**Background**

Staff in infectious wards put on full protective clothing even for a short word with a patient. Hospitals want a friendlier stand-in: a life-size cut-out of a nurse that carries a tablet for video calls, on a driven platform with a blue glow beneath. A small display firm will build it to order, about 50 a year. Each hospital brings its own nurse portrait; the rest stays the same. It is a middle-priced product, so cost matters.

**Goals**

- Standing height 1.4 to 1.8 m, screen centre 0.9 to 1.2 m above the floor.
- Drive at 0.4 m/s or more, climb 1:12 ramps and cross door sills of 13 mm, bevelled above 6 mm (the building's accessibility limits).
- Run 4 hours on 12 V at 22 W average, tablet included.
- Hold 0.5 kg of small items in front of the patient, and survive a hand leaning there with 150 N.
- Notice furniture and stair edges.
- A manual stop, reachable from behind and from both sides, that takes a 100 N blow. It ends the motion, not the call.

**Constraints**

- Pass a 700 mm gap and turn on the spot inside an 800 mm circle.
- Mass 14 kg, so that one person can lift it.
- A shove at any height, from any side, should move it, not tip it. Parked, it must stay put on a 1:12 ramp.
- A foot resting on the base with 500 N must not break it.
- All outer surfaces are wiped with disinfectant daily.
- Only low voltage may enter the robot.
- The tablet is given: 160 x 230 x 7.5 mm, 0.46 kg, upright, USB-C socket in its top edge.

**Design reasoning**

**What a ward does to a tall, light stand**

The hard case is the shove. My tally is 16.4 kg, or 161 N: deck, chassis and light 3.3, battery and electronics 3.9, drives 2.4, castors 0.7, gussets and fasteners 0.9, panels and mast 4.1, tablet and trim 1.1. The figure's crown is 1.61 m up, so a small push has a long lever. A 1:12 ramp pulls with 161 × 0.083 = 13.4 N. The parking brake must hold more than that, yet less than the push that overturns the robot.

**A portrait that changes on a stand that does not**

The body is two flush boards of 9 mm plywood: a figure that is new for each hospital and a front panel that stays. A single board would have to be cut anew in full each time. Solid PVC of that thickness would weigh about twice as much, high up. The small trim (tablet frame, shelf, name card, badge) is PVC, which is coloured throughout and needs no paint.

A mast behind the boards carries them, a 25 x 25 x 2 aluminium tube. With 17 N at the crown it bends at the upper gusset bolt with 17 × 1.34 = 23 N m, or 17 MPa on 1,300 mm³, and its bending moves the head about 12 mm. The panel alone, 288 mm wide at its waist, has a similar second moment but a tenth of the modulus: over 100 mm. Two 3 mm steel gussets bolt the mast to the platform, a 9 mm deck on a 12 mm chassis.

**Driven wheels in the middle**

Driven wheels at one end with castors at the other need fewer wheels. On the same 426 mm stance, though, the far castors would sweep a circle of 1.1 m. With the axle near the middle, the furthest castor stem is 307 mm away and its wheel reaches 61 more: 0.74 m. So there are two driven wheels and four castors.

**Roll before it falls**

Each motor has a power-off brake of 0.0065 N m. Through 51:1 and a 50 mm wheel radius the pair holds 13.3 N, and I estimate 17 N with gearbox drag. The robot must therefore not overturn below 17 N.

The castors' least lever from the centre of mass, about 7 mm behind the axle, is 198 mm. Overturning takes 161 × 0.198 = 32 N m, or 19.8 N at the crown. A deck and chassis 40 mm shorter would save 0.3 kg, but leave 157 × 0.178/1.61 = 17.4 N, almost nothing above the brakes. Stems set in the chassis itself, 15 mm inside its edge, would cut the front lever to about 182 mm and the push to 18.2 N. So each castor stands on a milled aluminium arm that carries it to the deck's rim. Longer arms would help further, but would leave the castors standing out where people walk.

**Keeping both tyres on the floor**

Six rigid wheels do not share an uneven floor. At the foot of a ramp the driven wheels would hang 191/12 × 235/426 = 8.8 mm in the air. Each therefore sits on a sprung arm with 12 mm of droop and 13.5 mm of rise.

The arm's pin lies along the way of travel. On a crosswise pin at the same height, 23 N of pull at the floor would shift the tyre load by 23 × 44/172 = 6 N, up or down with the direction.

The spring gives 35 mm × 1.6 N/mm = 56 N at 100 mm from the pin, so 33 N at the wheel, 172 mm out. The unit's own weight adds about 5 N. Two tyres at 38 N grip with 46 N at a friction of 0.6, and the castors keep the other half of the weight.

**Motor against ramp, sill and grip**

The ramp asks 13.4 × 0.05/2 = 0.34 N m a wheel, before rolling drag, of 1.0 rated. A 6 mm upright edge asks about 0.65 times the leading castors' 44 N, so 29 N or 0.7 N m a wheel. The tyres, climbing it themselves, ask 38 × 0.024 = 0.9 N m each and a friction of 0.54, close to the 0.6 assumed. The tyres slip at 1.15 N m, below the motor's 1.8 peak, so grip sets the limit. At 95 rpm the speed is 0.50 m/s. The gearbox bearings take 120 N; the tyre brings about 45 N at full rise.

**Power, stopping and seeing**

Tablet 13 W, light 4, electronics 2 and driving 15 for a fifth of the time make 22 W. A sealed 12 V, 10 Ah lead-acid battery gives about 100 Wh before its cut-off: 4.5 hours. One of half the weight would bring the robot to 14.8 kg, still over the target, and overturning would then take 145 × 0.198/1.61 = 17.8 N at the crown at best, barely more than the brakes hold. The heavy battery stays, low under the chassis. An outside charger feeds a socket at the back.

The stop button stands on the switch box behind the shoulders, 1.30 m up, and is struck downward. It opens the motor circuits and applies the brakes, while the tablet keeps its supply. With 17 N on 16.4 kg, the robot stops from 0.5 m/s in about 0.12 m on the level; from 0.3 m/s down a 1:12 ramp the brakes alone need about 0.20 m. Four drop sensors look at the floor 147 mm or more ahead of where a trailing castor touches it. Just after a reversal, at low speed, the rear pair still points outward and 117 mm is left. Four range sensors, in one hood under the shelf and one on the switch box, watch for furniture.

**Leads between base and body**

One eight-core lead with a plug at each end climbs the mast in snap-on trunking. The front range sensors' lead has its own trunking on the other side. The motor cables leave near the arm pins, where movement is least, with a slack bow. They and the base's other leads lie in notches that the electronics lid closes, so finished leads can be laid in.

**Fifty a year**

That number pays for no moulds. Boards and trim are routed, except the round badge, which is turned; the plywood is then painted all over, holes included. Sheet parts are laser cut and some then bent, which asks for constant thickness and bend radii. Boxes and sensor mounts are printed in PETG and shaped to need little or no support. Hubs, wheels, spring posts and bushes are turned. Motors, castors, tyres, battery, sensors and controls are bought.

**Putting it together and getting back in**

Deck and chassis are joined first, because the deck covers most of the T-nuts. The hinge bracket, gussets and mast follow. Each drive is built on the bench, where a long screw cages its spring, so the arm is pinned in without force. Castors, electronics and battery go in from below. The body is built flat, slid onto the mast with its studs and nutted; the wired switch box hangs on the two upper studs. For service, four screws free the battery tray, and four the electronics lid.

**Check against the brief**

Met: height 1.61 m (1.4 to 1.8) and screen centre 1.05 m (0.9 to 1.2); width 600 mm for the 700 mm gap; turning circle 0.74 m of 0.80; speed 0.50 m/s on the level against 0.4, though down ramps the brakes call for 0.3; 22 W and 4.5 hours against 4 by calculation, with a battery that is changed once it gives under 88 Wh; low voltage only; a call that outlives the stop; a stop within reach from behind and over either shoulder; 0.5 kg on the shelf, a thirtieth of the leaning hand; the given tablet, with 0.3 mm of play.

Missed: mass, 16.4 kg against 14, the price of the low battery and the long base. Missed too: the sideways shove. The robot cannot roll that way, and about 20 N at the crown tips it. The driven wheels must become omni-wheels, with rollers stiff enough to hold 13.4 N across a ramp but not the push that tips it; the rollers' drag and their grip on sills have to be tested.

Missed as well: a firm stand under a foot at the side. When the castors stand swung inward, about 320 N on the side lip (161 × 199/101) tips the robot, less than the foot in the brief. The castors must move out by 40 mm sideways, on a deck and chassis made squarer at the corners: 161 × 239/61 = 630 N. That adds mass, widens the turning circle to 0.79 m and lets the castors swing a little past the deck's sides. They would then stand in the drop sensors' view, so the sensors need new places.

To be tested:
- The shove from front or back: 19.8 N overturns the robot, against an estimated 17 that rolls it, and a chocked base removes the escape. Castors against a 6 mm edge need 29 N to roll, so there it tips. A stance long enough to prevent that would not turn within 0.80 m, so you must say whether it can be parked clear of sills and left unpushed while it crosses them. The 19.8 N also leaves out a lean of about 3.5 degrees before the tyres lift; it must be reworked with the centre of mass's height before the brakes are chosen.
- Parking on the ramp: without gearbox drag, 13.3 N against 13.4, so the brakes alone do not quite hold. The drag must be measured, and the brakes chosen to make 17 N with it.
- Ramp and sill: torque and travel suffice, but a slow crossing depends on grip. If the tyres slip, they need a softer compound.
- The hand on the shelf: 150 N acts 140 mm ahead of the axle, inside the castors' 191, and the shelf's tongues see 11 MPa, or 21 with the hand over one of them. The plywood round them is unproven.
- The 500 N foot: the castor arm reaches 190 MPa of 240 at worst; the wood under its T-nuts needs a trial, and the castors a rating for that load.
- The 100 N blow on the stop, the sensors' coverage, and disinfectant on paint and printed surfaces.

Other weak spots: 15 N on the screen can lift a pair of castors, which the reworked sum must cover. A foot tips the robot with about 940 N on the front lip. The stop button cannot be seen from the front, so the print must point to it. Cost has not been worked out, and must be before release.

The omni-wheels, the castors' move sideways and the speed limit down ramps are not yet in the model that follows. They, the choice of brakes and your answers hold up its release. Would about 16.5 kg still suit you, for one person to lift, and 0.3 m/s down ramps?

design.py (build123d, millimetres) builds the pieces and their assembly, and ends with product, the parts list, where each made piece names the folder of its shop programs. Its other words: bodies: what moves as one, the first standing still; joins: how the copies of a body hold; joints: a tree, each at 0 in the pose drawn; stops: copies that meet at the end of a range; rolls: how it runs on the floor; springs: their two ends; cables: drawn only; order: each copy with the way it comes from, and how far; show: about six seconds of the product at work; along: threaded on before the wire is fixed; carries: the load of its use; yearly: how many are made in a year; spec: the ratings, loads, sizes and flows of such a product; drives: what moves each axis; tools: tool points with their payload. Part 1 of 3:

FILE: design.py
"""Virtual nurse: a life-size cut-out that carries a tablet, on a driven platform with blue underglow."""
import math
from functools import cache

from build123d import *


# ---------------------------------------------------------------- sizes
# Body: x across, h above the deck. A corner is (x, h) or (x, h, radius).
BOARD = 9
TRIM = 10
DECK_TOP = 120
PANEL_TOP, FOOT_HALF = 875, 215
FOOT_GAP, SEAM = 0.4, 0.2
PANEL_CORNERS = [(-FOOT_HALF, FOOT_GAP), (FOOT_HALF, FOOT_GAP), (144, 415, 4), (213, PANEL_TOP, 45), (-187, PANEL_TOP, 35), (-127, 232, 4)]
FIGURE_CORNERS = [
    (194, 864), (194, 917, 6), (206, 940, 16), (186, 1032, 600), (162, 1163, 24), (83, 1181, 4),  # left arm and shoulder
    (108, 1218, 70), (108, 1296, 200), (123, 1418, 110), (52, 1492, 100), (-48, 1492, 95),  # hair and crown
    (-101, 1432, 30), (-104, 1412, 5), (-121, 1404, 14), (-126, 1382, 40), (-105, 1331, 8),  # fringe
    (-108, 1314, 20), (-98, 1293, 8), (-105, 1235, 130), (-83, 1181, 4),  # ear and hair
    (-150, 1164, 24), (-172, 1032, 400), (-197, 953, 5), (-185, 931, 6), (-189, 885, 100), (-184, 856),  # right shoulder and arm
]
TABLET_H, TABLET, TABLET_R = 930, (160, 230, 7.5), 10
FRAME, FRAME_R, FRAME_LIP, TABLET_PLAY = (188, 259), 25, 1.5, 0.3  # the lip keeps the tablet captive
TOP_GAP, BOTTOM_GAP, SIDE_GAP = (12, 33), (12, 59), 22
LEAD_X, LEAD_H, LEAD_HOLE, MICROPHONE_X = 22.5, 1089, 13, 19
FRAME_SCREWS = {  # from the tablet's centre
    "upper": [(-87, 30), (-87, 95), (-25, 122.5)],
    "lower": [(-87, -30), (-87, -95), (-25, -122.5)],
    "side": [(87, 95), (87, 30), (87, -30), (87, -95)],
}
SCREEN, CAMERA_AT, SIDE_WINDOW, SIDE_WINDOW_X = (136, 204), (14, 107), (16, 3), -74
TABLET_PAD, TABLET_PAD_X, TABLET_PAD_GAP = (8, 190, 1.5), 72, 1  # a strip under each long edge
BADGE_AT, BADGE_D, BADGE_T = (-102, 1076), 74, 3
BADGE_NOTCH = (FRAME_R - FRAME[0] / 2 - BADGE_AT[0], TABLET_H + FRAME[1] / 2 - FRAME_R - BADGE_AT[1])  # round the frame's corner
BADGE_NOTCH_R = FRAME_R + 0.3
SPIGOT_D, SPIGOT_L, SPIGOT_PLAY, BADGE_PILOT = 10, 8.5, 0.4, 9
CARD_AT, CARD, CARD_R, CARD_SCREW = (136, 1017), (54, 86), 5, 25
SHELF_X, SHELF_TOP, SHELF, SHELF_R = 8, 698, (236, 90), 25  # centred on the front panel at its height
TONGUE_X, TONGUE, TONGUE_R, SHELF_PILOT = 92, (34, 8.5), 3, 22
TONGUE_SLOT = (TONGUE[0] + 4 * TONGUE_R + 0.4, TRIM + 0.3)

# Behind the body
SHEET, SHEET_R = 2, 2
PILOT, PILOT_DEPTH, SCREW_HOLE = 2.8, 7.6, 3.9  # 3.5 screws for plastics
SMALL_PILOT, SMALL_HOLE = 2.3, 3.2  # 2.9 screws for plastics
WOOD_PILOT, WOOD_DEPTH = 2.5, 6.4  # blind screws stop 3 short of the print; each holds about 250 N, and 17 N on the body rolls the robot away
M3_HOLE, M5_HOLE, M6_HOLE, STUD_D, STUD_L = 3.4, 5.5, 6.6, 5, 38
HOLDER, HOLDER_WING, HOLDER_STUDS, WING_SCREW = (196, 270), (280, 56), (-60, 120), (128, 18)
STRAP, SHELF_STRAP, STRAP_SCREW = (96, 28), (96, 48), 36
SHELF_MID = SHELF_TOP - TRIM / 2
STRAP_H = (480, 1120)
SPINE, SPINE_WALL, SPINE_R, SPINE_L = 25, 2, 2, 1170
SPINE_Y = BOARD + SHEET + SPINE / 2
SPINE_BOLT_H, MAST_CABLE = (45, 150), 6.5
TRUNKING, TRUNKING_WALL, TRUNKING_H = (10, 16), 1, (265, 865)  # on the spine's right side, clear of all bolts and studs
RANGER_TRUNKING_H = (725, 945)  # on its left side
MAST_X = -(SPINE + TRUNKING[0]) / 2
GUSSET_T, GUSSET_Y, GUSSET, GUSSET_TOP, GUSSET_HEEL = 3, 12, (36, 112, 170), 27, 22
GUSSET_BOLTS = [(21.5, 30), (21.5, 97)]
ANGLE, ANGLE_X, ANGLE_PITCH, ANGLE_BOLT, ANGLE_SCREW = (50, 36, 44), 85, 26, 24, 32
WALL, BOX_R = 2.4, 6
SWITCH_BOX, SWITCH_H, SWITCH_ROOF = (90, 150, 52), 1085, 5  # its top lies above the spine's end, just below the shoulders
CONTROL_Z, CONTROL_ROWS = 26, (-30, 5)  # the stop button is struck downward, over either shoulder; the other controls are pressed sideways
ROCKER_CUT, JACK_HOLE, SOCKET_HOLE = (12.9, 19.2), 8.2, 16.4  # rocker switch; sockets with an M8 thread; 16 mm control units and GX16

# Rangers: one pair close under the shelf and one on the switch box's lid
# Each sees 60 x 60 degrees. One of a pair looks down past the deck's edge: it sees the deck's whole width from 10 ahead of it (65 behind),
# and the floor for 2.4 m. The other looks out under the shelf: it sees a bed frame or a table up to shelf height until they touch.
RANGER, RANGER_X, RANGER_CABLE = (20, 14, 4), 17, 4
RANGER_SEATS = [(43, -11.5, 18), (66, -9, 22)]  # tilt from the plumb line; the seat's middle from the mount's top and from its back
RANGER_MOUNT, RANGER_ROOF, RANGER_ROOM, RANGER_PILOT = (84, 17.5, 25), 1.6, (54, 6), 10
RANGER_LEAD_AT, RANGER_LEAD_HOLE, RANGER_SCREW_Y = (23, -9), 12, -8.5  # the lead's plug passes the hole
FRONT_RANGER_H, REAR_RANGER_Y = SHELF_TOP - TRIM - 0.5, -40

# Platform: x across, y from the drive axle.
DECK, DECK_R, AXLE_Y = (600, 450), 130, 60
CHASSIS, CHASSIS_R, CHASSIS_T = (540, 424), 90, 12  # as long as the deck allows, to carry the castors
CHASSIS_TOP = DECK_TOP - BOARD
UNDERSIDE = CHASSIS_TOP - CHASSIS_T
SPINE_SUNK = DECK_TOP - UNDERSIDE
SPINE_HOLE, WHEEL_SLOT, ROUTED_R = 26, (36, 80), 3
WHEEL_POCKET = (36, 50, 4)  # under the deck
LIGHTENING_AT, LIGHTENING = (0, -116), (128, 72)  # a window in the chassis, shut by deck and electronics box
MAST_HOLE_AT, MAST_HOLE = (0, 12), 20  # the mast lead's plug passes it
T_NUT = (6.5, 9, 15, 1.2)  # M5: barrel and its length, flange and its thickness
T_NUT_SINK, T_NUT_PLAY = 1.6, 1
LED_STRIP, LED_GAP = (4, 10), (115, 145)  # its ends lie at the back
# Short-trail castors stand on arms at the deck's rim, so that a push from front or back, even at the head, rolls the braked robot before it overturns it.
CASTOR_X, CASTOR_D, CASTOR_W, TRAIL = 214, 75, 50, 15
CASTOR_ROWS = (-206, 220)  # equally far from the centre of mass
STEM_D, STEM_L = 8, 12  # M8
CASTOR_ARM_W, CASTOR_ARM_T, CASTOR_ARM_STEP, CASTOR_ARM_R, CASTOR_ARM_HOLES = 20, 7, 12, 2, (30, 64)  # from the stem inward
TENON_AT, TENON, TENON_H, TENON_PLAY = sum(CASTOR_ARM_HOLES) / 2, 12, 3, 0.4  # it locates the arm in the chassis
CASTOR_H = UNDERSIDE - STEM_L
CASTOR_SPINE, CASTOR_PIN, HOOD_T, HOOD_TOP, STEM_FOOT = 16, 8, 2, CASTOR_H - 8, 48

# Drive. Each arm is a swing axle: its pin lies along the way of travel, so neither pull nor braking changes the tyre's load.
# Arm sizes run from the pin, x outward and z up.
WHEEL_D, TYRE_W, TRACK, GEARBOX_X = 100, 20, 400, 184
AXLE_Z = WHEEL_D / 2
PIVOT_X, PIVOT_Z = 28, 44
BUMP, DROOP = 4.5, 4  # 13.5 up at the wheel, for a 13 mm sill; 12 down, where castors on that sill ask 7.2 and the foot of a 1:12 ramp 8.9
ARM_W, ARM_NOSE, ARM_DROP, CHEEK_L, CHEEK_TOP = 55, 12, 17, 148, 4  # 27 above the floor, like the battery tray
MOTOR_PLATE, PLATE_R = (44, 26), 12
LEDGE_W, LEDGE_OUT, LEDGE_TOP = 40, 58, 10
PIN_D, PIN_L, PIN_PLAY, E_CLIP = 8, 70, 0.1, (7, 14, 0.9)  # DIN 6799: groove, outside, thickness
BUSH_BORE = 8.15  # pressing closes the bush to about 8.06
BUSH_D, BUSH_GRIP, BUSH_L, BUSH_LEAD, BUSH_FLANGE = 10, 0.08, 4, 0.3, (15, 1)
BRACKET_W, BRACKET_L, BRACKET_NOTCH, WING_HALF, WING_TIP, BRACKET_SCREWS = 62, 86, (28, 13), 14, 10, [(34, 18), (100, 0)]
HINGE_DROP = UNDERSIDE - PIVOT_Z
POST_AT, POST_SEAT, POST_D, POST_NECK, POST_SPIGOT = (100, -44), (26, 3), 16, 9, (12, 1.8)
POST_SLOT, POST_HOLE = (15, 13), POST_SPIGOT[0] + 0.2  # 2 each side of the neck, for 1.4 of float and tolerance
POST_BOLT, POST_TAP, POST_CORE, STOP_TAP = (6, 35), 15, 5, 11  # M6 from the deck into the post's top; M4 in its neck
STOP_SCREW, STOP_WASHER = (4, 40), (4.3, 20, 1.5)  # the screw catches 11 of thread over the free spring, and draws it down onto the arm
POST_TOP = HINGE_DROP - SHEET
POST_BUMP = round(POST_TOP - LEDGE_TOP - (POST_AT[0] + POST_D / 2) * math.tan(math.radians(BUMP)) - 0.1, 1)  # the two stops, below the bracket
POST_L = round(POST_TOP - LEDGE_TOP + SHEET + (POST_AT[0] + STOP_WASHER[1] / 2) * math.tan(math.radians(DROOP)), 1)
SPRING_D, SPRING_WIRE, SPRING_COILS, SPRING_FREE = 22, 1.8, 8, 75
SPRING_FITTED = POST_TOP - POST_SEAT[1] - LEDGE_TOP
GEARBOX_D, GEARBOX_L, MOTOR_L, MOTOR_PCD, GEAR_BOSS = 36, 40, 135, 28, (22, 2)  # 36 mm planetary gearbox face
BRAKE_L, ENCODER_L = 24, 14
SHAFT_D, SHAFT_FLAT, SHAFT_L = 8, 3, 22
HUB_START, HUB_BOSS, HUB_FLANGE, HUB_PILOT, HUB_PCD, SET_SCREW_Z = 7, (20, 11), (36, 5), (14, 4), 28, 5
HUB_FACE = HUB_BOSS[1] + HUB_FLANGE[1]
HUB_L = HUB_FACE + HUB_PILOT[1]
PILOT_PLAY, CHAMFER = 0.05, 0.5
RIM_D, RIM_INSIDE, RIM_FLANGE, WEB_T, WEB_HOLE, WEB_PCD = 84, 76, (88, 2), 5, 14, 55
RIM_START = TRACK / 2 - TYRE_W / 2 - GEARBOX_X
RIM_W = TYRE_W + RIM_FLANGE[1]
WEB_Z = RIM_W - WEB_T

# Electrics under the chassis
BATTERY, BATTERY_Y, BATTERY_PAD, BATTERY_GAP = (151, 111, 65), 119, (130, 86, 6), 4  # 12 V 10 Ah block, on its side
TERMINAL_AT = (62, 22)
TRAY_PLAY, TRAY_FLANGE, TRAY_WALL_L, TRAY_LIP, TRAY_SCREW = 2, 102, 104, (100, 14), (92, 38)
SIDE_PAD, SIDE_PAD_H = (70, 8, 3), 7  # four of them take up the battery's tolerance
TRAY_H = BATTERY_GAP + BATTERY[2] + SHEET
E_BOX, E_BOX_Y, E_LID_T, GASKET, GASKET_GAP = (184, 104, 34), -104, 3, (5, 3), 2
E_EARS, EAR_X, EAR = (-43, 30), 101, (14, 4)
ENTRY_Z, ENTRY_W, ENTRY_LIP, ENTRY_BORE = 24, 16, (2, 3), 6  # notches open to the lid: a finished lead is laid in with its slit grommet
MOTOR_ENTRY, BATTERY_ENTRY, SIDE_ENTRIES, FOOT_SOCKET_Z = 54, 21, (0, -21), 23
PCB, PCB_Y, PCB_BOSS, SOCKET_INSET = (156, 78, 1.6), -1, (7, 10), 6
PCB_HOLES = [(-71, -32), (71, -32), (-71, 32), (71, 32), (-18, 32)]
PLUG_TOP, BATTERY_PLUG = 9.8, (51.5, 21, 4.7)  # JST XH, upright and mated; JST VH, lying: its pins' place, its length mated, its wires' height
# Each drop sensor looks outward past its castor, at floor 147 or more ahead of the castor and 108 outside it: at no angle does a wheel reach an edge first
DROP_AT, DROP_Z, DROP_TILT, DROP_SPLAY, DROP_HALF = (257, 128), 11, 70, 22, 8  # tilt from the plumb line
SENSOR_SCREW, SENSOR_PILOT, SENSOR_LUG, SENSOR_PLUG = 13, 1.9, 2, (10, 5, 9)
MOUNT_T, MOUNT_W, MOUNT_WALL, MOUNT_FLANGE, MOUNT_SCREW = 3, 34, 5, 26, (10, -20)
LANE_X = 150  # the light's lead runs back along it on the left, the charge lead on the right
CHARGE_BRACKET, CHARGE_Y, CHARGE_DROP, CHARGE_SCREW = (32, 26, 24), 210, 14, (9, -18)  # low, and facing back: a tug draws the plug or drags the robot
FUSE_AT, FUSE, FUSE_SCREW = (0, 43), (36, 14, 26), 13
CLIP_Y, DROP_CLIP, DROP_LOOP, CLIP_SCREW, CLIP_DROP, LUG_T = (-45, 60, 150), (176, -88), 52, 9, 3.5, 1.5

# Bought parts
USB_TONGUE, JACK_PIN, USB_PLUG_L = (8.4, 2.6, 6), (3.5, 14), 28
SOCKET_NOSE, SOCKET_BACK, FOOT_PLUG_L, STOP_DEPTH, UNIT_DEPTH, BEZEL = 11.5, 9, 30, 26, 18, 2
M8_NOSE, M8_PLUG_L = 9, 30  # M8 connector of IEC 61076-2-104
JACK_DEPTH = 13  # 5.5 x 2.1 barrel socket
M6_WASHER = (6.4, 12, 1.6)  # ISO 7089
WIDE_M4, WIDE_M5, WIDE_M6 = (4.3, 15, 1), (5.3, 15, 1.2), (6.4, 18, 1.6)  # wide washers
M5_NUT, M6_NUT, RING_NUT, M8_RING = (5, 8, 4.7, 1.5), (6, 10, 5.2, 1.8), (16, 19, 3), (8, 11, 2.5)

SIDES = (1, -1)  # the robot's left, then its right


# ---------------------------------------------------------------- helpers
def both(x, y):
    return [(sx * x, sy * y) for sx in SIDES for sy in SIDES]


def polar(diameter, count, start=0):
    turns = [math.radians(start + 360 * k / count) for k in range(count)]
    return [(diameter / 2 * math.cos(t), diameter / 2 * math.sin(t)) for t in turns]


def bend(before, at, after, radius):
    """Where a radius begins, peaks and ends in a corner."""
    a, b = (before - at).normalized(), (after - at).normalized()
    half = math.radians(a.get_angle(b)) / 2
    reach = radius / math.tan(half)
    return at + a * reach, at + (a + b).normalized() * (radius / math.sin(half) - radius), at + b * reach


def outline(corners, plane=Plane.XY):
    """A face through corners (u, v) or (u, v, radius), drawn on a plane."""
    points = [Vector(*c[:2]) for c in corners]
    turns = [bend(points[k - 1], p, points[(k + 1) % len(points)], c[2]) if len(c) > 2 else (p,) for k, (p, c) in enumerate(zip(points, corners))]
    edges = []
    for this, following in zip(turns, turns[1:] + turns[:1]):
        if len(this) > 1:
            edges.append(Edge.make_three_point_arc(*this))
        edges.append(Edge.make_line(this[-1], following[0]))
    face = Face(Wire(edges))
    return plane * (face if face.normal_at().Z > 0 else -face)


def mirrored(half):
    """The corners of a symmetric outline from those of its right half."""
    return half + [(-c[0], *c[1:]) for c in reversed(half)]


def turned(*profile):
    """A solid of revolution about z through (radius, z) corners."""
    return Solid.revolve(outline(profile, Plane.XZ), 360, Axis.Z)


def drilled(diameter, depth):
    """A blind hole with its drill point, from the origin toward +z."""
    return turned((0, 0), (diameter / 2, 0), (diameter / 2, depth), (0, depth + 0.3 * diameter))


def rod(diameter, start, end):
    return Solid.make_cylinder(diameter / 2, end - start, Plane.XY.offset(start))


def block(xs, ys, zs):
    return Solid.make_box(xs[1] - xs[0], ys[1] - ys[0], zs[1] - zs[0], Plane((xs[0], ys[0], zs[0])))


def hexagon(across_flats, start, end):
    return Solid.extrude(outline(polar(across_flats / math.cos(math.pi / 6), 6), Plane.XY.offset(start)), (0, 0, end - start))


def drill(places, *hole):
    """Takes a hole out of the piece being built at each place."""
    with Locations(*places):
        add(list(hole), mode=Mode.SUBTRACT)


# ---------------------------------------------------------------- places
FACING = Rot(0, 0, 90)  # the layout is drawn facing -y; the finished robot faces +x, with +y to its left
FLIP = Rot(0, 180, 0)
BODY = Location((0, BOARD, DECK_TOP), (90, 0, 0))  # x across, y up, z to the front from the panels' back
CHEST = BODY * Pos(0, TABLET_H, 0)
BASE = Pos(0, AXLE_Y, UNDERSIDE)
ANGLE_HOLES = [s * ANGLE_X + k * ANGLE_PITCH / 2 for s in SIDES for k in SIDES]
FOOT_SCREWS = [(x, ANGLE_SCREW) for x in ANGLE_HOLES]
TONGUE_SLOTS = [(SHELF_X + s * TONGUE_X, SHELF_MID) for s in SIDES]
WING_SCREWS = [(x, PANEL_TOP + h) for x, h in both(*WING_SCREW)]
CHEST_SCREWS = [(x, TABLET_H + h) for strip in FRAME_SCREWS.values() for x, h in strip]
HOLDER_HOLES = [(x, h - TABLET_H) for x, h in CHEST_SCREWS + WING_SCREWS]
STRAP_SCREWS = [(s * STRAP_SCREW, h) for h in STRAP_H for s in SIDES]
SHELF_SCREWS = [(s * STRAP_SCREW, SHELF_MID) for s in SIDES]
CARD_SCREWS = [(CARD_AT[0], CARD_AT[1] + s * CARD_SCREW) for s in SIDES]
RANGER_SCREWS = [(s * STRAP_SCREW, RANGER_SCREW_Y) for s in SIDES]
STUD_H = [*STRAP_H, SHELF_MID, *(TABLET_H + h for h in HOLDER_STUDS)]
BOX_STUDS = [h - SWITCH_H for h in STUD_H if abs(h - SWITCH_H) < SWITCH_BOX[1] / 2]

DECK_SCREWS = both(118, 185) + both(255, 45)
FOOT_BOLTS = [(x, BOARD + ANGLE_BOLT - AXLE_Y) for x in ANGLE_HOLES]
SOCKET_BOLTS = [(s * (SPINE / 2 + x), GUSSET_Y + y - AXLE_Y) for x, y in GUSSET_BOLTS for s in SIDES]  # the front pair goes through the hinge bracket too
CASTORS = [(s * CASTOR_X, y) for y in CASTOR_ROWS for s in SIDES]
CASTOR_ARMS = [Location((x, y, 0), -math.copysign(90, y)) for x, y in CASTORS]
CASTOR_ARM_SCREWS = [tuple((arm * Pos(x, 0)).position)[:2] for arm in CASTOR_ARMS for x in CASTOR_ARM_HOLES]
MORTISES = [tuple((arm * Pos(TENON_AT, 0)).position)[:2] for arm in CASTOR_ARMS]
HINGE_SCREWS = [(s * x, y) for s in SIDES for x, y in BRACKET_SCREWS]
POSTS = [(s * (PIVOT_X + POST_AT[0]), POST_AT[1]) for s in SIDES]
TRAY_SCREWS = [(x, BATTERY_Y + y) for x, y in both(*TRAY_SCREW)]
BOX_SCREWS = [(s * EAR_X, E_BOX_Y + y) for s in SIDES for y in E_EARS]
T_NUT_PLACES = HINGE_SCREWS + TRAY_SCREWS + BOX_SCREWS + CASTOR_ARM_SCREWS
DROPS = [Location((s * DROP_AT[0], row * DROP_AT[1], 0), 90 - row * (90 + s * DROP_SPLAY)) for s, row in both(1, 1)]
MOUNT_SCREWS = [tuple((mount * Pos(s * MOUNT_SCREW[0], MOUNT_SCREW[1])).position)[:2] for mount in DROPS for s in SIDES]
BRACKET_FEET = [(s * CHARGE_SCREW[0] - LANE_X, CHARGE_Y + CHARGE_SCREW[1]) for s in SIDES]
LOOP_X = DROP_AT[0] - DROP_LOOP * math.sin(math.radians(DROP_SPLAY))  # the lead between a side's two drop sensors
CLIPS = [Location((s * x, y, 0), 90 - s * 90) for s in SIDES for x, y in (*((LANE_X, y) for y in CLIP_Y), DROP_CLIP, (LOOP_X, 0))]
LUG_SCREWS = [tuple((clip * Pos(CLIP_SCREW, 0)).position)[:2] for clip in CLIPS] + [(FUSE_AT[0], FUSE_AT[1] + FUSE_SCREW)]


def above(points):
    return [p for p in points if p[1] > PANEL_TOP]


def below(points):
    return [p for p in points if p[1] < PANEL_TOP]


def raised(points, by):
    return [(x, y + by) for x, y in points]


def behind(point, depth=0):
    """A fastener that goes into the body from the rear."""
    return BODY * Pos(*point, -depth) * FLIP


def under(point, depth=0):
    """A piece or fastener that hangs under the chassis, its z pointing down."""
    return BASE * Pos(*point, -depth) * FLIP


def across(side, x, y, z):
    """A frame on one side of the robot, its z pointing outward and its y up."""
    return Plane((side * x, y, z), (0, side, 0), (side, 0, 0)).location


def axle(side, out=0):
    return across(side, GEARBOX_X + out, AXLE_Y, AXLE_Z)


def hinge(side, back=0):
    """A frame on an arm's pin, its z pointing to the rear."""
    return Location((side * PIVOT_X, AXLE_Y + back, PIVOT_Z), (-90, 0, 0))


def port(x, y, z, way):
    """A fitting in a box's wall, its z pointing out and its y toward the lid."""
    return Plane((x, y, z), Vector(0, 0, 1).cross(Vector(way)), way).location


def lid_screws(box):
    return both(box[0] / 2 - BOX_R, box[1] / 2 - BOX_R)


MOTOR_HOLES = polar(MOTOR_PCD, 4, 45)
HUB_HOLES = polar(HUB_PCD, 4, 45)
CLIP_SEAT = BRACKET_W / 2 + PIN_PLAY
E_PORTS = [
    *(port(s * MOTOR_ENTRY, E_BOX[1] / 2, ENTRY_Z, (0, 1, 0)) for s in SIDES),
    *(port(s * E_BOX[0] / 2, y, ENTRY_Z, (s, 0, 0)) for s in SIDES for y in SIDE_ENTRIES),
    port(E_BOX[0] / 2, BATTERY_ENTRY, ENTRY_Z, (1, 0, 0)),
]
SOCKET_PORT = port(0, E_BOX[1] / 2, FOOT_SOCKET_Z, (0, 1, 0))
STOP_PORT = port(0, SWITCH_BOX[1] / 2, CONTROL_Z, (0, 1, 0))
MAST_PORT, RANGER_PORT = (port(-s * MAST_X, -SWITCH_BOX[1] / 2, CONTROL_Z, (0, -1, 0)) for s in SIDES)
RELEASE_PORT, ROCKER_PORT = (port(SWITCH_BOX[0] / 2, y, CONTROL_Z, (1, 0, 0)) for y in CONTROL_ROWS)
LEAD_PORT = port(-SWITCH_BOX[0] / 2, LEAD_H - SWITCH_H, CONTROL_Z, (-1, 0, 0))
JACK_PORT = port(0, 0, -CHARGE_DROP, (0, 1, 0))
CHARGE_PLACE = BASE * Pos(-LANE_X, CHARGE_Y)
E_PLACE = under((0, E_BOX_Y))
PCB_PLACE = E_PLACE * Pos(0, PCB_Y, WALL + PCB_BOSS[1])
SWITCH_PLACE = behind((0, SWITCH_H), SHEET + SPINE)
SWITCH_FACE = SWITCH_PLACE * Pos(0, 0, SWITCH_BOX[2] + SHEET)
MAST_SOCKETS = [E_PLACE * SOCKET_PORT, SWITCH_PLACE * MAST_PORT]
RANGER_MOUNTS = [BODY * Pos(0, FRONT_RANGER_H, BOARD), SWITCH_FACE * Pos(0, REAR_RANGER_Y)]
RANGER_FACES = [Location((-s * RANGER_X, y, z), (90 - tilt, 0, 0)) for s, (tilt, y, z) in zip(SIDES, RANGER_SEATS)]  # z along the beam
DROP_FACE = Location((0, 0, -DROP_Z), (DROP_TILT - 180, 0, 0))
SENSOR_SCREWS = [(s * SENSOR_SCREW, 0) for s in SIDES]
CASTOR_AXLE = Location((0, TRAIL, CASTOR_D / 2), (0, 90, 0))
TABLET_PLACE = CHEST * Pos(0, 0, BOARD + TABLET_PAD_GAP)
BATTERY_Z = UNDERSIDE - BATTERY_GAP - BATTERY[2] / 2
BATTERY_PLACE = Pos(0, AXLE_Y + BATTERY_Y, BATTERY_Z)
SIDE_PADS = [BATTERY_PLACE * port(x * BATTERY[0] / 2, y * BATTERY[1] / 2, SIDE_PAD_H - BATTERY[2] / 2, (x, y, 0)) for x, y in ((1, 0), (-1, 0), (0, 1), (0, -1))]


# ---------------------------------------------------------------- the body
@cache
def figure_face():
    """The nurse, whose lower edge sits on the front panel."""
    (left_x, left_h), (right_x, right_h) = FIGURE_CORNERS[0], FIGURE_CORNERS[-1]
    with BuildSketch() as sketch:
        add(outline([*FIGURE_CORNERS, (0, right_h), (0, left_h)]))
        add(Face(outline(PANEL_CORNERS).outer_wire().offset_2d(SEAM)), mode=Mode.SUBTRACT)
    return sketch.face()


def make_figure():
    with BuildPart() as figure:
        extrude(figure_face(), BOARD, dir=(0, 0, 1))
        drill([(LEAD_X, LEAD_H)], rod(LEAD_HOLE, 0, BOARD))
        drill([BADGE_AT], rod(SPIGOT_D, 0, BOARD))
        drill(above(CHEST_SCREWS), rod(SCREW_HOLE, 0, BOARD))
        drill(CARD_SCREWS, rod(SMALL_HOLE, 0, BOARD))
        drill(above(WING_SCREWS + STRAP_SCREWS), drilled(WOOD_PILOT, WOOD_DEPTH))
    return figure.part


def make_front_panel():
    """One flat board; the slanting facets across its waist are part of the print."""
    with BuildPart() as panel:
        with BuildSketch():
            add(outline(PANEL_CORNERS))
            with Locations(*TONGUE_SLOTS):
                RectangleRounded(*TONGUE_SLOT, ROUTED_R, mode=Mode.SUBTRACT)
        extrude(amount=BOARD)
        drill(below(CHEST_SCREWS) + SHELF_SCREWS, rod(SCREW_HOLE, 0, BOARD))
        drill(raised(RANGER_SCREWS, FRONT_RANGER_H), rod(SMALL_HOLE, 0, BOARD))
        drill(raised([RANGER_LEAD_AT], FRONT_RANGER_H), rod(RANGER_LEAD_HOLE, 0, BOARD))
        drill(below(WING_SCREWS + STRAP_SCREWS) + FOOT_SCREWS, drilled(WOOD_PILOT, WOOD_DEPTH))
    return panel.part


def tablet_face(grow):
    return outline([(x, y, TABLET_R + grow) for x, y in mirrored([(TABLET[0] / 2 + grow, s * (TABLET[1] / 2 + grow)) for s in SIDES])])


@cache
def frame_faces():
    """The frame's three strips, parted by the gaps for lead, microphone and side window."""
    with BuildSketch() as ring:
        RectangleRounded(*FRAME, FRAME_R)
        add(tablet_face(-FRAME_LIP), mode=Mode.SUBTRACT)
        for (start, end), side in ((TOP_GAP, 1), (BOTTOM_GAP, -1)):
            with Locations(((start + end) / 2, side * FRAME[1] / 2)):
                Rectangle(end - start, 2 * FRAME_R, mode=Mode.SUBTRACT)
        with Locations((-FRAME[0] / 2, 0)):
            Rectangle(2 * FRAME_R, SIDE_GAP, mode=Mode.SUBTRACT)
    return dict(zip(("lower", "side", "upper"), ring.faces().sort_by(Axis.Y)))


def frame_strip(which):
    with BuildPart() as strip:
        extrude(frame_faces()[which], TRIM, dir=(0, 0, 1))
        extrude(tablet_face(TABLET_PLAY), TABLET_PAD_GAP + TABLET[2], mode=Mode.SUBTRACT)
        drill(FRAME_SCREWS[which], drilled(PILOT, PILOT_DEPTH))
    return strip.part


def make_upper_frame():
    return frame_strip("upper")


def make_lower_frame():
    return frame_strip("lower")


def make_side_frame():
    return frame_strip("side")


def shelf_face():
    inner, outer = TONGUE_X - TONGUE[0] / 2, TONGUE_X + TONGUE[0] / 2
    return outline(mirrored([(SHELF[0] / 2, -SHELF[1], SHELF_R), (SHELF[0] / 2, 0), (outer, 0, TONGUE_R), (outer, TONGUE[1], 1),
                             (inner, TONGUE[1], 1), (inner, 0, TONGUE_R)]))


def make_shelf():
    with BuildPart() as shelf:
        extrude(shelf_face(), TRIM)
        drill([Location((x - SHELF_X, 0, TRIM / 2), (90, 0, 0)) for x, _ in SHELF_SCREWS], drilled(PILOT, SHELF_PILOT))
    return shelf.part


def make_name_card():
    with BuildPart() as card:
        with BuildSketch():
            RectangleRounded(*CARD, CARD_R)
        extrude(amount=TRIM)
        drill([(0, s * CARD_SCREW) for s in SIDES], drilled(SMALL_PILOT, PILOT_DEPTH))
    return card.part


def make_badge():
    spigot = (SPIGOT_D - SPIGOT_PLAY) / 2
    with BuildPart() as badge:
        revolve(outline([(0, -SPIGOT_L), (spigot - CHAMFER, -SPIGOT_L), (spigot, CHAMFER - SPIGOT_L), (spigot, 0), (BADGE_D / 2, 0),
                         (BADGE_D / 2, BADGE_T - CHAMFER), (BADGE_D / 2 - CHAMFER, BADGE_T), (0, BADGE_T)], Plane.XZ))
        drill([(0, 0, -SPIGOT_L)], drilled(PILOT, BADGE_PILOT))
        drill([BADGE_NOTCH], rod(2 * BADGE_NOTCH_R, 0, BADGE_T))
    return badge.part


def pad(size):
    with BuildPart() as foam:
        with BuildSketch():
            RectangleRounded(*size[:2], 3)
        extrude(amount=size[2])
    return foam.part


def make_tablet_pad():
    return pad(TABLET_PAD)


def make_holder_plate():
    """Splices figure and front panel, and carries the tablet's frame on the spine."""
    with BuildPart() as plate:
        with BuildSketch() as sketch:
            Rectangle(*HOLDER)
            with Locations((0, PANEL_TOP - TABLET_H)):
                Rectangle(*HOLDER_WING)
            fillet(sketch.vertices(), 10)
            with Locations((48, 46), (-48, 46)):
                RectangleRounded(54, 128, 10, mode=Mode.SUBTRACT)
            with Locations(*HOLDER_HOLES):
                Circle(SCREW_HOLE / 2, mode=Mode.SUBTRACT)
            with Locations(*((0, h) for h in HOLDER_STUDS)):
                Circle(STUD_D / 2, mode=Mode.SUBTRACT)
        extrude(amount=SHEET)
    return plate.part


def panel_strap(size):
    with BuildPart() as strap:
        with BuildSketch():
            RectangleRounded(*size, 8)
            Circle(STUD_D / 2, mode=Mode.SUBTRACT)
            with Locations((STRAP_SCREW, 0), (-STRAP_SCREW, 0)):
                Circle(SCREW_HOLE / 2, mode=Mode.SUBTRACT)
        extrude(amount=SHEET)
    return strap.part


def make_panel_strap():
    return panel_strap(STRAP)


def make_shelf_strap():
    """It takes the screws of the front rangers' mount too, and the grommet of their lead."""
    with BuildPart() as strap:
        add(panel_strap(SHELF_STRAP))
        drill(raised(RANGER_SCREWS, FRONT_RANGER_H - SHELF_MID), rod(SMALL_HOLE, 0, SHEET))
        drill(raised([RANGER_LEAD_AT], FRONT_RANGER_H - SHELF_MID), rod(RANGER_LEAD_HOLE + 0.4, 0, SHEET))
    return strap.part


def make_spine():
    with BuildPart() as spine:
        with BuildSketch():
            RectangleRounded(SPINE, SPINE, SPINE_R)
            Rectangle(SPINE - 2 * SPINE_WALL, SPINE - 2 * SPINE_WALL, mode=Mode.SUBTRACT)
        extrude(amount=SPINE_L)
        drill([Location((0, 0, SPINE_SUNK + h), (0, 90, 0)) for h in SPINE_BOLT_H], rod(M6_HOLE, -SPINE, SPINE))
        drill([Location((0, 0, SPINE_SUNK + h), (90, 0, 0)) for h in STUD_H], rod(M6_HOLE, -SPINE, SPINE))
    return spine.part


def make_left_gusset():
    (wide, long, high), t = GUSSET, GUSSET_T
    with BuildPart() as gusset:
        extrude(outline([(0, 0, 2 * t), (wide, 0), (wide, t), (t, t, t), (t, high), (0, high)], Plane.XZ), -long)
        extrude(outline([(0, -t), (long, -t), (long, GUSSET_HEEL, 10), (GUSSET_TOP, high, 10), (0, high, 5)], Plane.YZ), wide, mode=Mode.INTERSECT)
        extrude(outline([(-t, 0), (wide, 0, 5), (wide, long, 5), (-t, long)]), high, mode=Mode.INTERSECT)
        extrude(outline([(26, 24, 6), (88, 24, 6), (26, 138, 6)], Plane.YZ), t, mode=Mode.SUBTRACT)
        drill(GUSSET_BOLTS, rod(M6_HOLE, 0, t))
        drill([Location((0, SPINE_Y - GUSSET_Y, h), (0, 90, 0)) for h in SPINE_BOLT_H], rod(M6_HOLE, 0, t))
    return gusset.part


def make_right_gusset():
    return mirror(make_left_gusset(), Plane.YZ)


def make_foot_angle():
    (wide, long, high), t = ANGLE, SHEET
    with BuildPart() as angle:
        extrude(outline([(0, 0, SHEET_R + t), (long, 0), (long, t), (t, t, SHEET_R), (t, high), (0, high)], Plane.YZ), wide / 2, both=True)
        fillet(angle.edges().filter_by(lambda e: abs(e.length - t) < 1e-3), 4)
        drill([(s * ANGLE_PITCH / 2, ANGLE_BOLT) for s in SIDES], rod(M5_HOLE, 0, t))
        drill([Location((s * ANGLE_PITCH / 2, 0, ANGLE_SCREW), (-90, 0, 0)) for s in SIDES], rod(SCREW_HOLE, 0, t))
    return angle.part


def tub(size, pilot_top):
    """An open box with a screw boss in each corner."""
    with BuildPart() as box:
        with BuildSketch():
            RectangleRounded(*size[:2], BOX_R)
        extrude(amount=size[2])
        with BuildSketch(Plane.XY.offset(WALL)):
            Rectangle(size[0] - 2 * WALL, size[1] - 2 * WALL)
            with Locations(*lid_screws(size)):
                Circle(BOX_R, mode=Mode.SUBTRACT)
        extrude(amount=size[2], mode=Mode.SUBTRACT)
        with Locations(*lid_screws(size)):
            add(rod(7, WALL, pilot_top))
        drill(lid_screws(size), rod(SMALL_PILOT, pilot_top - 10, pilot_top))
    return box.part


def lying_hole(diameter, wall=WALL):
    """A hole through a printed wall, with a roof that needs no support."""
    r = diameter / 2
    side, ridge = r * math.sqrt(0.5), r + 0.3
    roof = outline(mirrored([(side, side), (2 * side - ridge, ridge)]), Plane.XY.offset(-wall))
    return rod(diameter, -wall, 0), Solid.extrude(roof, (0, 0, wall))


def make_switch_box():
    """It carries all controls, so it is wired and tested on the bench; the top wall takes the blow on the stop button."""
    wide, high, deep = SWITCH_BOX
    with BuildPart() as box:
        add(tub(SWITCH_BOX, deep))
        add(block((1.5 * BOX_R - wide / 2, wide / 2 - 1.5 * BOX_R), (high / 2 - SWITCH_ROOF, high / 2), (0, deep)))
        drill([(0, y) for y in BOX_STUDS], rod(M5_HOLE, 0, WALL))
        drill([STOP_PORT], *lying_hole(SOCKET_HOLE, SWITCH_ROOF))
        drill([MAST_PORT, RELEASE_PORT, LEAD_PORT], *lying_hole(SOCKET_HOLE))
        drill([RANGER_PORT], *lying_hole(JACK_HOLE))
        with Locations(ROCKER_PORT):
            Box(*ROCKER_CUT, 2 * WALL, mode=Mode.SUBTRACT)
    return box.part


def make_switch_lid():
    with BuildPart() as lid:
        with BuildSketch():
            RectangleRounded(*SWITCH_BOX[:2], BOX_R)
            with Locations(*lid_screws(SWITCH_BOX), *raised(RANGER_SCREWS, REAR_RANGER_Y)):
                Circle(SMALL_HOLE / 2, mode=Mode.SUBTRACT)
            with Locations(*raised([RANGER_LEAD_AT], REAR_RANGER_Y)):
                Circle(RANGER_LEAD_HOLE / 2, mode=Mode.SUBTRACT)
        extrude(amount=SHEET)
    return lid.part


def sensor_seat(below=0):
    """The way for a sensor's plug, and the pilots for its two screws."""
    wide, high, long = SENSOR_PLUG
    way = block((-wide / 2 - 0.5, wide / 2 + 0.5), (-high / 2 - 0.5 - below, high / 2 + 0.5), (-long, 0))
    return way, *(Pos(p) * rod(SENSOR_PILOT, -MOUNT_WALL - 1, 0) for p in SENSOR_SCREWS)


def make_ranger_mount():
    """A hood on z = 0, its top on y = 0, open below for the plugs; each half slopes for its ranger."""
    wide, high, deep = RANGER_MOUNT
    with BuildPart() as mount:
        for side, face in zip(SIDES, RANGER_FACES):
            add(block(sorted((0, -side * wide / 2)), (-high, 0), (0, deep)).split(Plane(face), Keep.BOTTOM))
            room = block(sorted((0, -side * RANGER_ROOM[0] / 2)), (-high, -RANGER_ROOF), (0, deep))
            for limit in (Plane(face).offset(-MOUNT_WALL), Plane.XY.offset(RANGER_ROOM[1])):
                add(room.split(limit, Keep.BOTTOM), mode=Mode.SUBTRACT)
        drill(RANGER_FACES, *sensor_seat(below=high))
        drill(RANGER_SCREWS, rod(SMALL_PILOT, 0, RANGER_PILOT))
    return mount.part


# ---------------------------------------------------------------- the platform
def spine_way():
    return outline([(x, y + SPINE_Y - AXLE_Y, ROUTED_R) for x, y in mirrored([(SPINE_HOLE / 2, s * SPINE_HOLE / 2) for s in SIDES])])


def make_deck():
    with BuildPart() as deck:
        with BuildSketch():
            RectangleRounded(*DECK, DECK_R)
            add(spine_way(), mode=Mode.SUBTRACT)
        extrude(amount=BOARD)
        with BuildSketch():
            with Locations((TRACK / 2, 0), (-TRACK / 2, 0)):
                RectangleRounded(*WHEEL_POCKET[:2], 2 * ROUTED_R)
        extrude(amount=WHEEL_POCKET[2], mode=Mode.SUBTRACT)
        drill(SOCKET_BOLTS + POSTS, rod(M6_HOLE, 0, BOARD))
        drill(FOOT_BOLTS, rod(M5_HOLE, 0, BOARD))
        drill([MAST_HOLE_AT], rod(MAST_HOLE, 0, BOARD))
        drill(DECK_SCREWS, drilled(WOOD_PILOT, WOOD_DEPTH))
    return deck.part


def make_chassis():
    with BuildPart() as chassis:
        with BuildSketch():
            RectangleRounded(*CHASSIS, CHASSIS_R)
            add(spine_way(), mode=Mode.SUBTRACT)
            with Locations((TRACK / 2, 0), (-TRACK / 2, 0)):
                RectangleRounded(*WHEEL_SLOT, 2 * ROUTED_R, mode=Mode.SUBTRACT)
            with Locations(LIGHTENING_AT):
                RectangleRounded(*LIGHTENING, 2 * ROUTED_R, mode=Mode.SUBTRACT)
            with Locations(*MORTISES):
                RectangleRounded(TENON + TENON_PLAY, TENON + TENON_PLAY, ROUTED_R, mode=Mode.SUBTRACT)
        extrude(amount=CHASSIS_T)
        barrel, _, flange, _ = T_NUT
        drill(T_NUT_PLACES, rod(barrel, 0, CHASSIS_T), rod(flange + T_NUT_PLAY, CHASSIS_T - T_NUT_SINK, CHASSIS_T))
        for diameter, places in ((MAST_HOLE, [MAST_HOLE_AT]), (M6_HOLE, SOCKET_BOLTS + POSTS), (barrel, FOOT_BOLTS), (SCREW_HOLE, DECK_SCREWS),
                                 (WOOD_PILOT, MOUNT_SCREWS + BRACKET_FEET + LUG_SCREWS)):
            drill(places, rod(diameter, 0, CHASSIS_T))
    return chassis.part


def castor_arm_face():
    with BuildSketch() as sketch:
        SlotCenterPoint((CASTOR_ARM_HOLES[1] / 2, 0), (0, 0), CASTOR_ARM_W)
    return sketch.face()


def tenon_face():
    return outline([(TENON_AT + x, y, ROUTED_R) for x, y in mirrored([(TENON / 2, s * TENON / 2) for s in SIDES])])


def make_castor_arm():
    """It hangs below z = 0 and carries a castor past the chassis's edge, in a head as thick as the stem is long."""
    end = CASTOR_ARM_HOLES[1] + CASTOR_ARM_W
    step = [(CASTOR_ARM_STEP, -STEM_L), (end, -STEM_L), (end, -CASTOR_ARM_T), (CASTOR_ARM_STEP, -CASTOR_ARM_T, CASTOR_ARM_R)]
    with BuildPart() as arm:
        extrude(castor_arm_face(), STEM_L, dir=(0, 0, -1))
        extrude(outline(step, Plane.XZ), CASTOR_ARM_W, both=True, mode=Mode.SUBTRACT)
        extrude(tenon_face(), TENON_H)
        chamfer(arm.edges().group_by(Axis.Z)[-1], CHAMFER)
        drill([(0, 0)], rod(STEM_D, -STEM_L, 0))  # M8
        drill([(0, 0, -STEM_L)], turned((0, 0), (STEM_D / 2 + CHAMFER, 0), (0, STEM_D / 2 + CHAMFER)))
        drill([(x, 0) for x in CASTOR_ARM_HOLES], rod(M5_HOLE, -CASTOR_ARM_T, 0))
    return arm.part


def make_charge_bracket():
    """It hangs below z = 0, with the socket's face on y = 0."""
    (wide, long, high), t = CHARGE_BRACKET, SHEET
    with BuildPart() as bracket:
        extrude(outline([(0, 0, SHEET_R + t), (-long, 0), (-long, -t), (-t, -t, SHEET_R), (-t, -high), (0, -high)], Plane.YZ), wide / 2, both=True)
        fillet(bracket.edges().filter_by(lambda e: abs(e.length - t) < 1e-3), 4)
        drill([(s * CHARGE_SCREW[0], CHARGE_SCREW[1]) for s in SIDES], rod(SCREW_HOLE, -t, 0))
        drill([JACK_PORT], rod(JACK_HOLE, -t, 0))
    return bracket.part


def channel(left, right, bottom, top):
    """The section of a sheet channel that is open at the top."""
    t, r = SHEET, SHEET_R
    return [(left, top), (left, bottom, r + t), (right, bottom, r + t), (right, top), (right - t, top), (right - t, bottom + t, r), (left + t, bottom + t, r), (left + t, top)]

def make_hinge_bracket():
    """One piece carries both pins and both spring posts, so the wheels run parallel and each post meets its slot. Its web lies on z = 0."""
    half, long, high, (notch, notch_z) = BRACKET_W / 2, BRACKET_L / 2, HINGE_DROP + ARM_NOSE, BRACKET_NOTCH
    post_x, post_y = POSTS[0]
    ears = mirrored([(long, -1), (long, high, ARM_NOSE), (notch / 2, high, ARM_NOSE), (notch / 2, notch_z, 3)])
    wings = mirrored([(post_x + WING_TIP, WING_HALF, WING_TIP), (post_x + WING_TIP, post_y - WING_HALF, WING_TIP),
                      (post_x - WING_HALF, post_y - WING_HALF, 12), (post_x - WING_HALF, -WING_HALF, 6)])
    with BuildPart() as bracket:
        extrude(outline(channel(-half, half, 0, high), Plane.YZ), long, both=True)
        extrude(outline(ears, Plane.XZ), half, both=True, mode=Mode.INTERSECT)
        extrude(outline(wings), SHEET)
        drill(HINGE_SCREWS, rod(M5_HOLE, 0, SHEET))
        drill(SOCKET_BOLTS[:2], rod(M6_HOLE, 0, SHEET))
        drill(POSTS, rod(POST_HOLE, 0, SHEET))
        drill([MAST_HOLE_AT], rod(MAST_HOLE, 0, SHEET))
        drill([Location((s * PIVOT_X, 0, HINGE_DROP), (90, 0, 0)) for s in SIDES], rod(PIN_D, -half, half))
    return bracket.part


def make_left_arm():
    """A channel under the motor, with the motor's plate turned up at its end and the spring's ledge turned out in front."""
    t, r, half, face, web = SHEET, SHEET_R, ARM_W / 2, GEARBOX_X - PIVOT_X, -ARM_DROP
    cheek = [(-ARM_NOSE, web - 1), (CHEEK_L, web - 1), (CHEEK_L, CHEEK_TOP, 5), (3 * ARM_NOSE, CHEEK_TOP), (ARM_NOSE, ARM_NOSE, 10), (-ARM_NOSE, ARM_NOSE, 10)]
    plate = [(CHEEK_L, web), (face + t, web, r + t), (face + t, MOTOR_PLATE[1]), (face, MOTOR_PLATE[1]), (face, web + t, r), (CHEEK_L, web + t)]
    ledge = [(t - half, 0), (t - half, LEDGE_TOP, r + t), (-LEDGE_OUT, LEDGE_TOP), (-LEDGE_OUT, LEDGE_TOP - t), (-half, LEDGE_TOP - t, r), (-half, 0)]
    motor = across(1, face, 0, AXLE_Z - PIVOT_Z)
    with BuildPart() as arm:
        extrude(outline(channel(-half, half, web, ARM_NOSE), Plane.YZ.offset(-ARM_NOSE)), ARM_NOSE + CHEEK_L)
        extrude(outline(cheek, Plane.XZ), half, both=True, mode=Mode.INTERSECT)
        extrude(outline(plate, Plane.XZ), MOTOR_PLATE[0] / 2, both=True)
        fillet(arm.edges().filter_by(Axis.X).group_by(Axis.Z)[-1], PLATE_R)
        extrude(outline(ledge, Plane.YZ.offset(POST_AT[0])), LEDGE_W / 2, both=True)
        fillet(arm.edges().filter_by(Axis.Z).group_by(Axis.Y)[0], 8)
        with BuildSketch(Plane.XY.offset(LEDGE_TOP)):
            with Locations(POST_AT):
                SlotOverall(*POST_SLOT)
        extrude(amount=-t, mode=Mode.SUBTRACT)
        drill([Rot(90, 0, 0)], rod(BUSH_D, -half, half))
        drill([motor], rod(GEAR_BOSS[0] + 0.2, 0, t))
        drill([motor * Pos(p) for p in MOTOR_HOLES], rod(M3_HOLE, 0, t))
    return arm.part


def make_right_arm():
    return mirror(make_left_arm(), Plane.YZ)


def make_bush():
    r, bore, lead = (BUSH_D + BUSH_GRIP) / 2, BUSH_BORE / 2, BUSH_LEAD
    with BuildPart() as bush:
        revolve(outline([(bore, -BUSH_L), (r - lead, -BUSH_L), (r, lead - BUSH_L), (r, 0), (BUSH_FLANGE[0] / 2, 0),
                         (BUSH_FLANGE[0] / 2, BUSH_FLANGE[1]), (bore, BUSH_FLANGE[1])], Plane.XZ))
    return bush.part


def make_spring_post():
    """Spigot for the bracket, spring seat, spring guide with the bump stop at its end, and the neck that carries the droop washer.
    With that washer and its long screw it cages the spring on the arm, so the arm is pinned in without force."""
    spigot, top, seat, guide, neck, c = POST_SPIGOT[0] / 2, -POST_SPIGOT[1], POST_SEAT[0] / 2, POST_D / 2, POST_NECK / 2, CHAMFER
    with BuildPart() as post:
        revolve(outline([(0, top), (spigot - c, top), (spigot, top + c), (spigot, 0), (seat, 0), (seat, POST_SEAT[1]), (guide, POST_SEAT[1]),
                         (guide, POST_BUMP - c), (guide - c, POST_BUMP), (neck, POST_BUMP), (neck, POST_L - c), (neck - c, POST_L), (0, POST_L)], Plane.XZ))
        drill([(0, 0, top)], rod(POST_BOLT[0], 0, POST_TAP), drilled(POST_CORE, POST_L - top - STOP_TAP))
        drill([(0, 0, POST_L)], rod(STOP_SCREW[0], -STOP_TAP, 0), turned((0, 0), (STOP_SCREW[0] / 2 + c, 0), (0, -STOP_SCREW[0] / 2 - c)))
    return post.part


def make_spring():
    with BuildPart() as spring:
        with BuildSketch():
            Circle(SPRING_D / 2)
            Circle(SPRING_D / 2 - SPRING_WIRE, mode=Mode.SUBTRACT)
        extrude(amount=SPRING_FITTED)
    return spring.part


def make_hub():
    boss, flange, pilot, bore, c = HUB_BOSS[0] / 2, HUB_FLANGE[0] / 2, (HUB_PILOT[0] - PILOT_PLAY) / 2, SHAFT_D / 2, CHAMFER
    with BuildPart() as hub:
        revolve(outline([(bore, c), (bore + c, 0), (boss - c, 0), (boss, c), (boss, HUB_BOSS[1]), (flange, HUB_BOSS[1]), (flange, HUB_FACE),
                         (pilot, HUB_FACE), (pilot, HUB_L - c), (pilot - c, HUB_L), (bore, HUB_L)], Plane.XZ))
        drill(HUB_HOLES, rod(3, HUB_BOSS[1], HUB_FACE))  # M3
        drill([Location((0, 0, SET_SCREW_Z), (90, 0, 0))], rod(4, 0, boss))  # M4, onto the shaft's flat
    return hub.part


def make_wheel():
    rim, inside, flange, bore, c = RIM_D / 2, RIM_INSIDE / 2, RIM_FLANGE[0] / 2, HUB_PILOT[0] / 2, CHAMFER
    with BuildPart() as wheel:
        revolve(outline([(bore, RIM_W), (bore, WEB_Z + c), (bore + c, WEB_Z), (inside, WEB_Z), (inside, 0), (rim - 2 * c, 0), (rim, 2 * c),
                         (rim, TYRE_W), (flange, TYRE_W), (flange, RIM_W - c), (flange - c, RIM_W)], Plane.XZ))
        drill(HUB_HOLES, rod(M3_HOLE, WEB_Z, RIM_W))
        drill(polar(WEB_PCD, 6), rod(WEB_HOLE, WEB_Z, RIM_W))
    return wheel.part


def make_battery_tray():
    t, r = SHEET, SHEET_R
    wall, lip = BATTERY[0] / 2 + TRAY_PLAY, BATTERY[1] / 2 + TRAY_PLAY + t
    outside = [(wall + t, 0, r + t), (wall + t, TRAY_H - t, r), (TRAY_FLANGE, TRAY_H - t), (TRAY_FLANGE, TRAY_H), (wall, TRAY_H, r + t), (wall, t, r)]
    with BuildPart() as tray:
        extrude(outline(mirrored(outside), Plane.XZ), TRAY_WALL_L / 2, both=True)
        fillet(tray.edges().filter_by(Axis.Z).filter_by(lambda e: abs(e.center().X) > TRAY_FLANGE - 1), 5)
        extrude(outline(channel(-lip, lip, 0, TRAY_LIP[1]), Plane.YZ), TRAY_LIP[0] / 2, both=True)
        drill(both(*TRAY_SCREW), rod(M5_HOLE, TRAY_H - t, TRAY_H))
    return tray.part


def make_battery_pad():
    return pad(BATTERY_PAD)


def make_side_pad():
    return pad(SIDE_PAD)


def entry_notch(grow=0, depth=(-WALL, 0)):
    half = ENTRY_W / 2 + grow
    return block((-half, half), (-half, E_BOX[2] - ENTRY_Z), depth)


def make_electronics_box():
    bosses = [(x, y + PCB_Y) for x, y in PCB_HOLES]
    with BuildPart() as box:
        with BuildSketch():
            with Locations(*((0, y) for y in E_EARS)):
                SlotCenterToCenter(2 * EAR_X, EAR[0])
            Rectangle(E_BOX[0] - 2 * WALL, E_BOX[1], mode=Mode.SUBTRACT)
        extrude(amount=EAR[1])
        add(tub(E_BOX, E_BOX[2] + GASKET_GAP))
        with Locations(*bosses):
            add(rod(PCB_BOSS[0], WALL, WALL + PCB_BOSS[1]))
        drill(bosses, rod(SMALL_PILOT, WALL, WALL + PCB_BOSS[1]))
        drill([(s * EAR_X, y) for s in SIDES for y in E_EARS], rod(M5_HOLE, 0, EAR[1]))
        drill(E_PORTS, entry_notch())
        drill([SOCKET_PORT], *lying_hole(SOCKET_HOLE))
    return box.part


def make_electronics_lid():
    with BuildPart() as lid:
        with BuildSketch():
            RectangleRounded(*E_BOX[:2], BOX_R)
        extrude(amount=E_LID_T)
        drill(lid_screws(E_BOX), rod(SMALL_HOLE, 0, E_LID_T))
    return lid.part


def make_lid_gasket():
    with BuildPart() as gasket:
        with BuildSketch():
            RectangleRounded(*E_BOX[:2], BOX_R)
            RectangleRounded(E_BOX[0] - 2 * GASKET[0], E_BOX[1] - 2 * GASKET[0], 20, mode=Mode.SUBTRACT)
        extrude(amount=GASKET[1])
        drill(lid_screws(E_BOX), rod(7.4, 0, GASKET[1]))
    return gasket.part


def make_controller_board():
    with BuildPart() as board:
        with BuildSketch():
            Rectangle(*PCB[:2])
        extrude(amount=PCB[2])
        drill(PCB_HOLES, rod(SMALL_HOLE, 0, PCB[2]))
    return board.part


def make_drop_mount():
    """It hangs below z = 0, and looks along +y and down at the floor."""
    wide, nose = (-MOUNT_W / 2, MOUNT_W / 2), (DROP_Z - MOUNT_T) / math.tan(math.radians(DROP_TILT))
    with BuildPart() as mount:
        add(DROP_FACE * block(wide, (-2 * DROP_Z, DROP_HALF), (-MOUNT_WALL, 0)))
        split(bisect_by=Plane.XY.offset(-MOUNT_T), keep=Keep.BOTTOM)
        add(block(wide, (-MOUNT_FLANGE, nose), (-MOUNT_T, 0)))
        fillet(mount.edges().filter_by(Axis.X).sort_by(Axis.Z)[:2], 1.5)
        drill([DROP_FACE], *sensor_seat())
        drill([(s * MOUNT_SCREW[0], MOUNT_SCREW[1]) for s in SIDES], rod(SCREW_HOLE, -MOUNT_T, 0))
    return mount.part


# ---------------------------------------------------------------- bought units
def make_tablet():
    wide, high, thick = TABLET
    with BuildPart() as tablet:
        extrude(tablet_face(0), thick)
        fillet(tablet.edges().group_by(Axis.Z)[0], 2)
        with BuildSketch(Plane.XY.offset(thick)):
            Rectangle(*SCREEN)
            with Locations((SIDE_WINDOW_X, 0)):
                SlotOverall(*SIDE_WINDOW, rotation=90)
        extrude(amount=-0.1, mode=Mode.SUBTRACT)
        drill([CAMERA_AT], rod(4, thick - 0.4, thick))
        with Locations((LEAD_X, high / 2 - USB_TONGUE[2] / 2, thick / 2)):
            Box(USB_TONGUE[0], USB_TONGUE[2], USB_TONGUE[1], mode=Mode.SUBTRACT)
        drill([Location((MICROPHONE_X, -high / 2, thick / 2), (-90, 0, 0))], rod(JACK_PIN[0], 0, JACK_PIN[1]))
        add(block((33, 55), (-high / 2 - 0.8, -high / 2), (3, 5.4)))  # volume keys
    return tablet.part


def make_tablet_plug():
    with BuildPart() as plug:
        with BuildSketch():
            RectangleRounded(11, 6.5, 2)
        extrude(amount=20)
        add(turned((0, 20), (2.8, 20), (2.1, USB_PLUG_L), (0, USB_PLUG_L)))
        Box(USB_TONGUE[0], USB_TONGUE[1] + 0.04, USB_TONGUE[2], align=(Align.CENTER, Align.CENTER, Align.MAX))
    return plug.part


def make_microphone():
    with BuildPart() as microphone:
        with BuildSketch():
            RectangleRounded(11, 6, 1.5)
        extrude(amount=28)
        fillet(microphone.edges().group_by(Axis.Z)[-1], 1.4)
        add(rod(JACK_PIN[0], -JACK_PIN[1], 0))
    return microphone.part


def make_gearmotor():
    """Gearbox, motor, power-off brake and encoder cap behind z = 0; the shaft runs in two ball bearings."""
    r, cap, brake = GEARBOX_D / 2, ENCODER_L - MOTOR_L, ENCODER_L + BRAKE_L - MOTOR_L
    with BuildPart() as motor:
        revolve(outline([(0, 0), (r - 0.5, 0), (r, -0.5), (r, -GEARBOX_L), (r - 0.3, -GEARBOX_L), (r - 0.3, brake + 2), (r - 1.5, brake + 1), (r - 1.5, brake),
                         (r, brake), (r, cap), (r - 0.5, cap), (r - 0.5, 1 - MOTOR_L), (r - 1.5, -MOTOR_L), (0, -MOTOR_L)], Plane.XZ))
        add(rod(GEAR_BOSS[0], 0, GEAR_BOSS[1]))
        drill([(0, 0)], rod(SHAFT_D, -10, GEAR_BOSS[1]))
        drill(MOTOR_HOLES, rod(3, -8, 0))
    return motor.part


def make_motor_shaft():
    r = SHAFT_D / 2 - 0.015
    with BuildPart() as shaft:
        revolve(outline([(0, -10), (r, -10), (r, SHAFT_L - CHAMFER), (r - CHAMFER, SHAFT_L), (0, SHAFT_L)], Plane.XZ))
        add(block((-r, r), (-SHAFT_D, -SHAFT_FLAT), (HUB_START, SHAFT_L)), mode=Mode.SUBTRACT)
    return shaft.part


def make_tyre():
    with BuildPart() as tyre:
        revolve(outline([(RIM_D / 2 + 0.03, 0), (WHEEL_D / 2, 0, 4), (WHEEL_D / 2, TYRE_W, 4), (RIM_D / 2 + 0.03, TYRE_W)], Plane.XZ))
    return tyre.part


def make_castor_stem():
    with BuildPart() as stem:
        add(rod(9.9, STEM_FOOT, HOOD_TOP))
        add(hexagon(13, HOOD_TOP, CASTOR_H - 2))
        add(rod(18, CASTOR_H - 2, CASTOR_H))
        add(rod(STEM_D, CASTOR_H, CASTOR_H + STEM_L))
    return stem.part
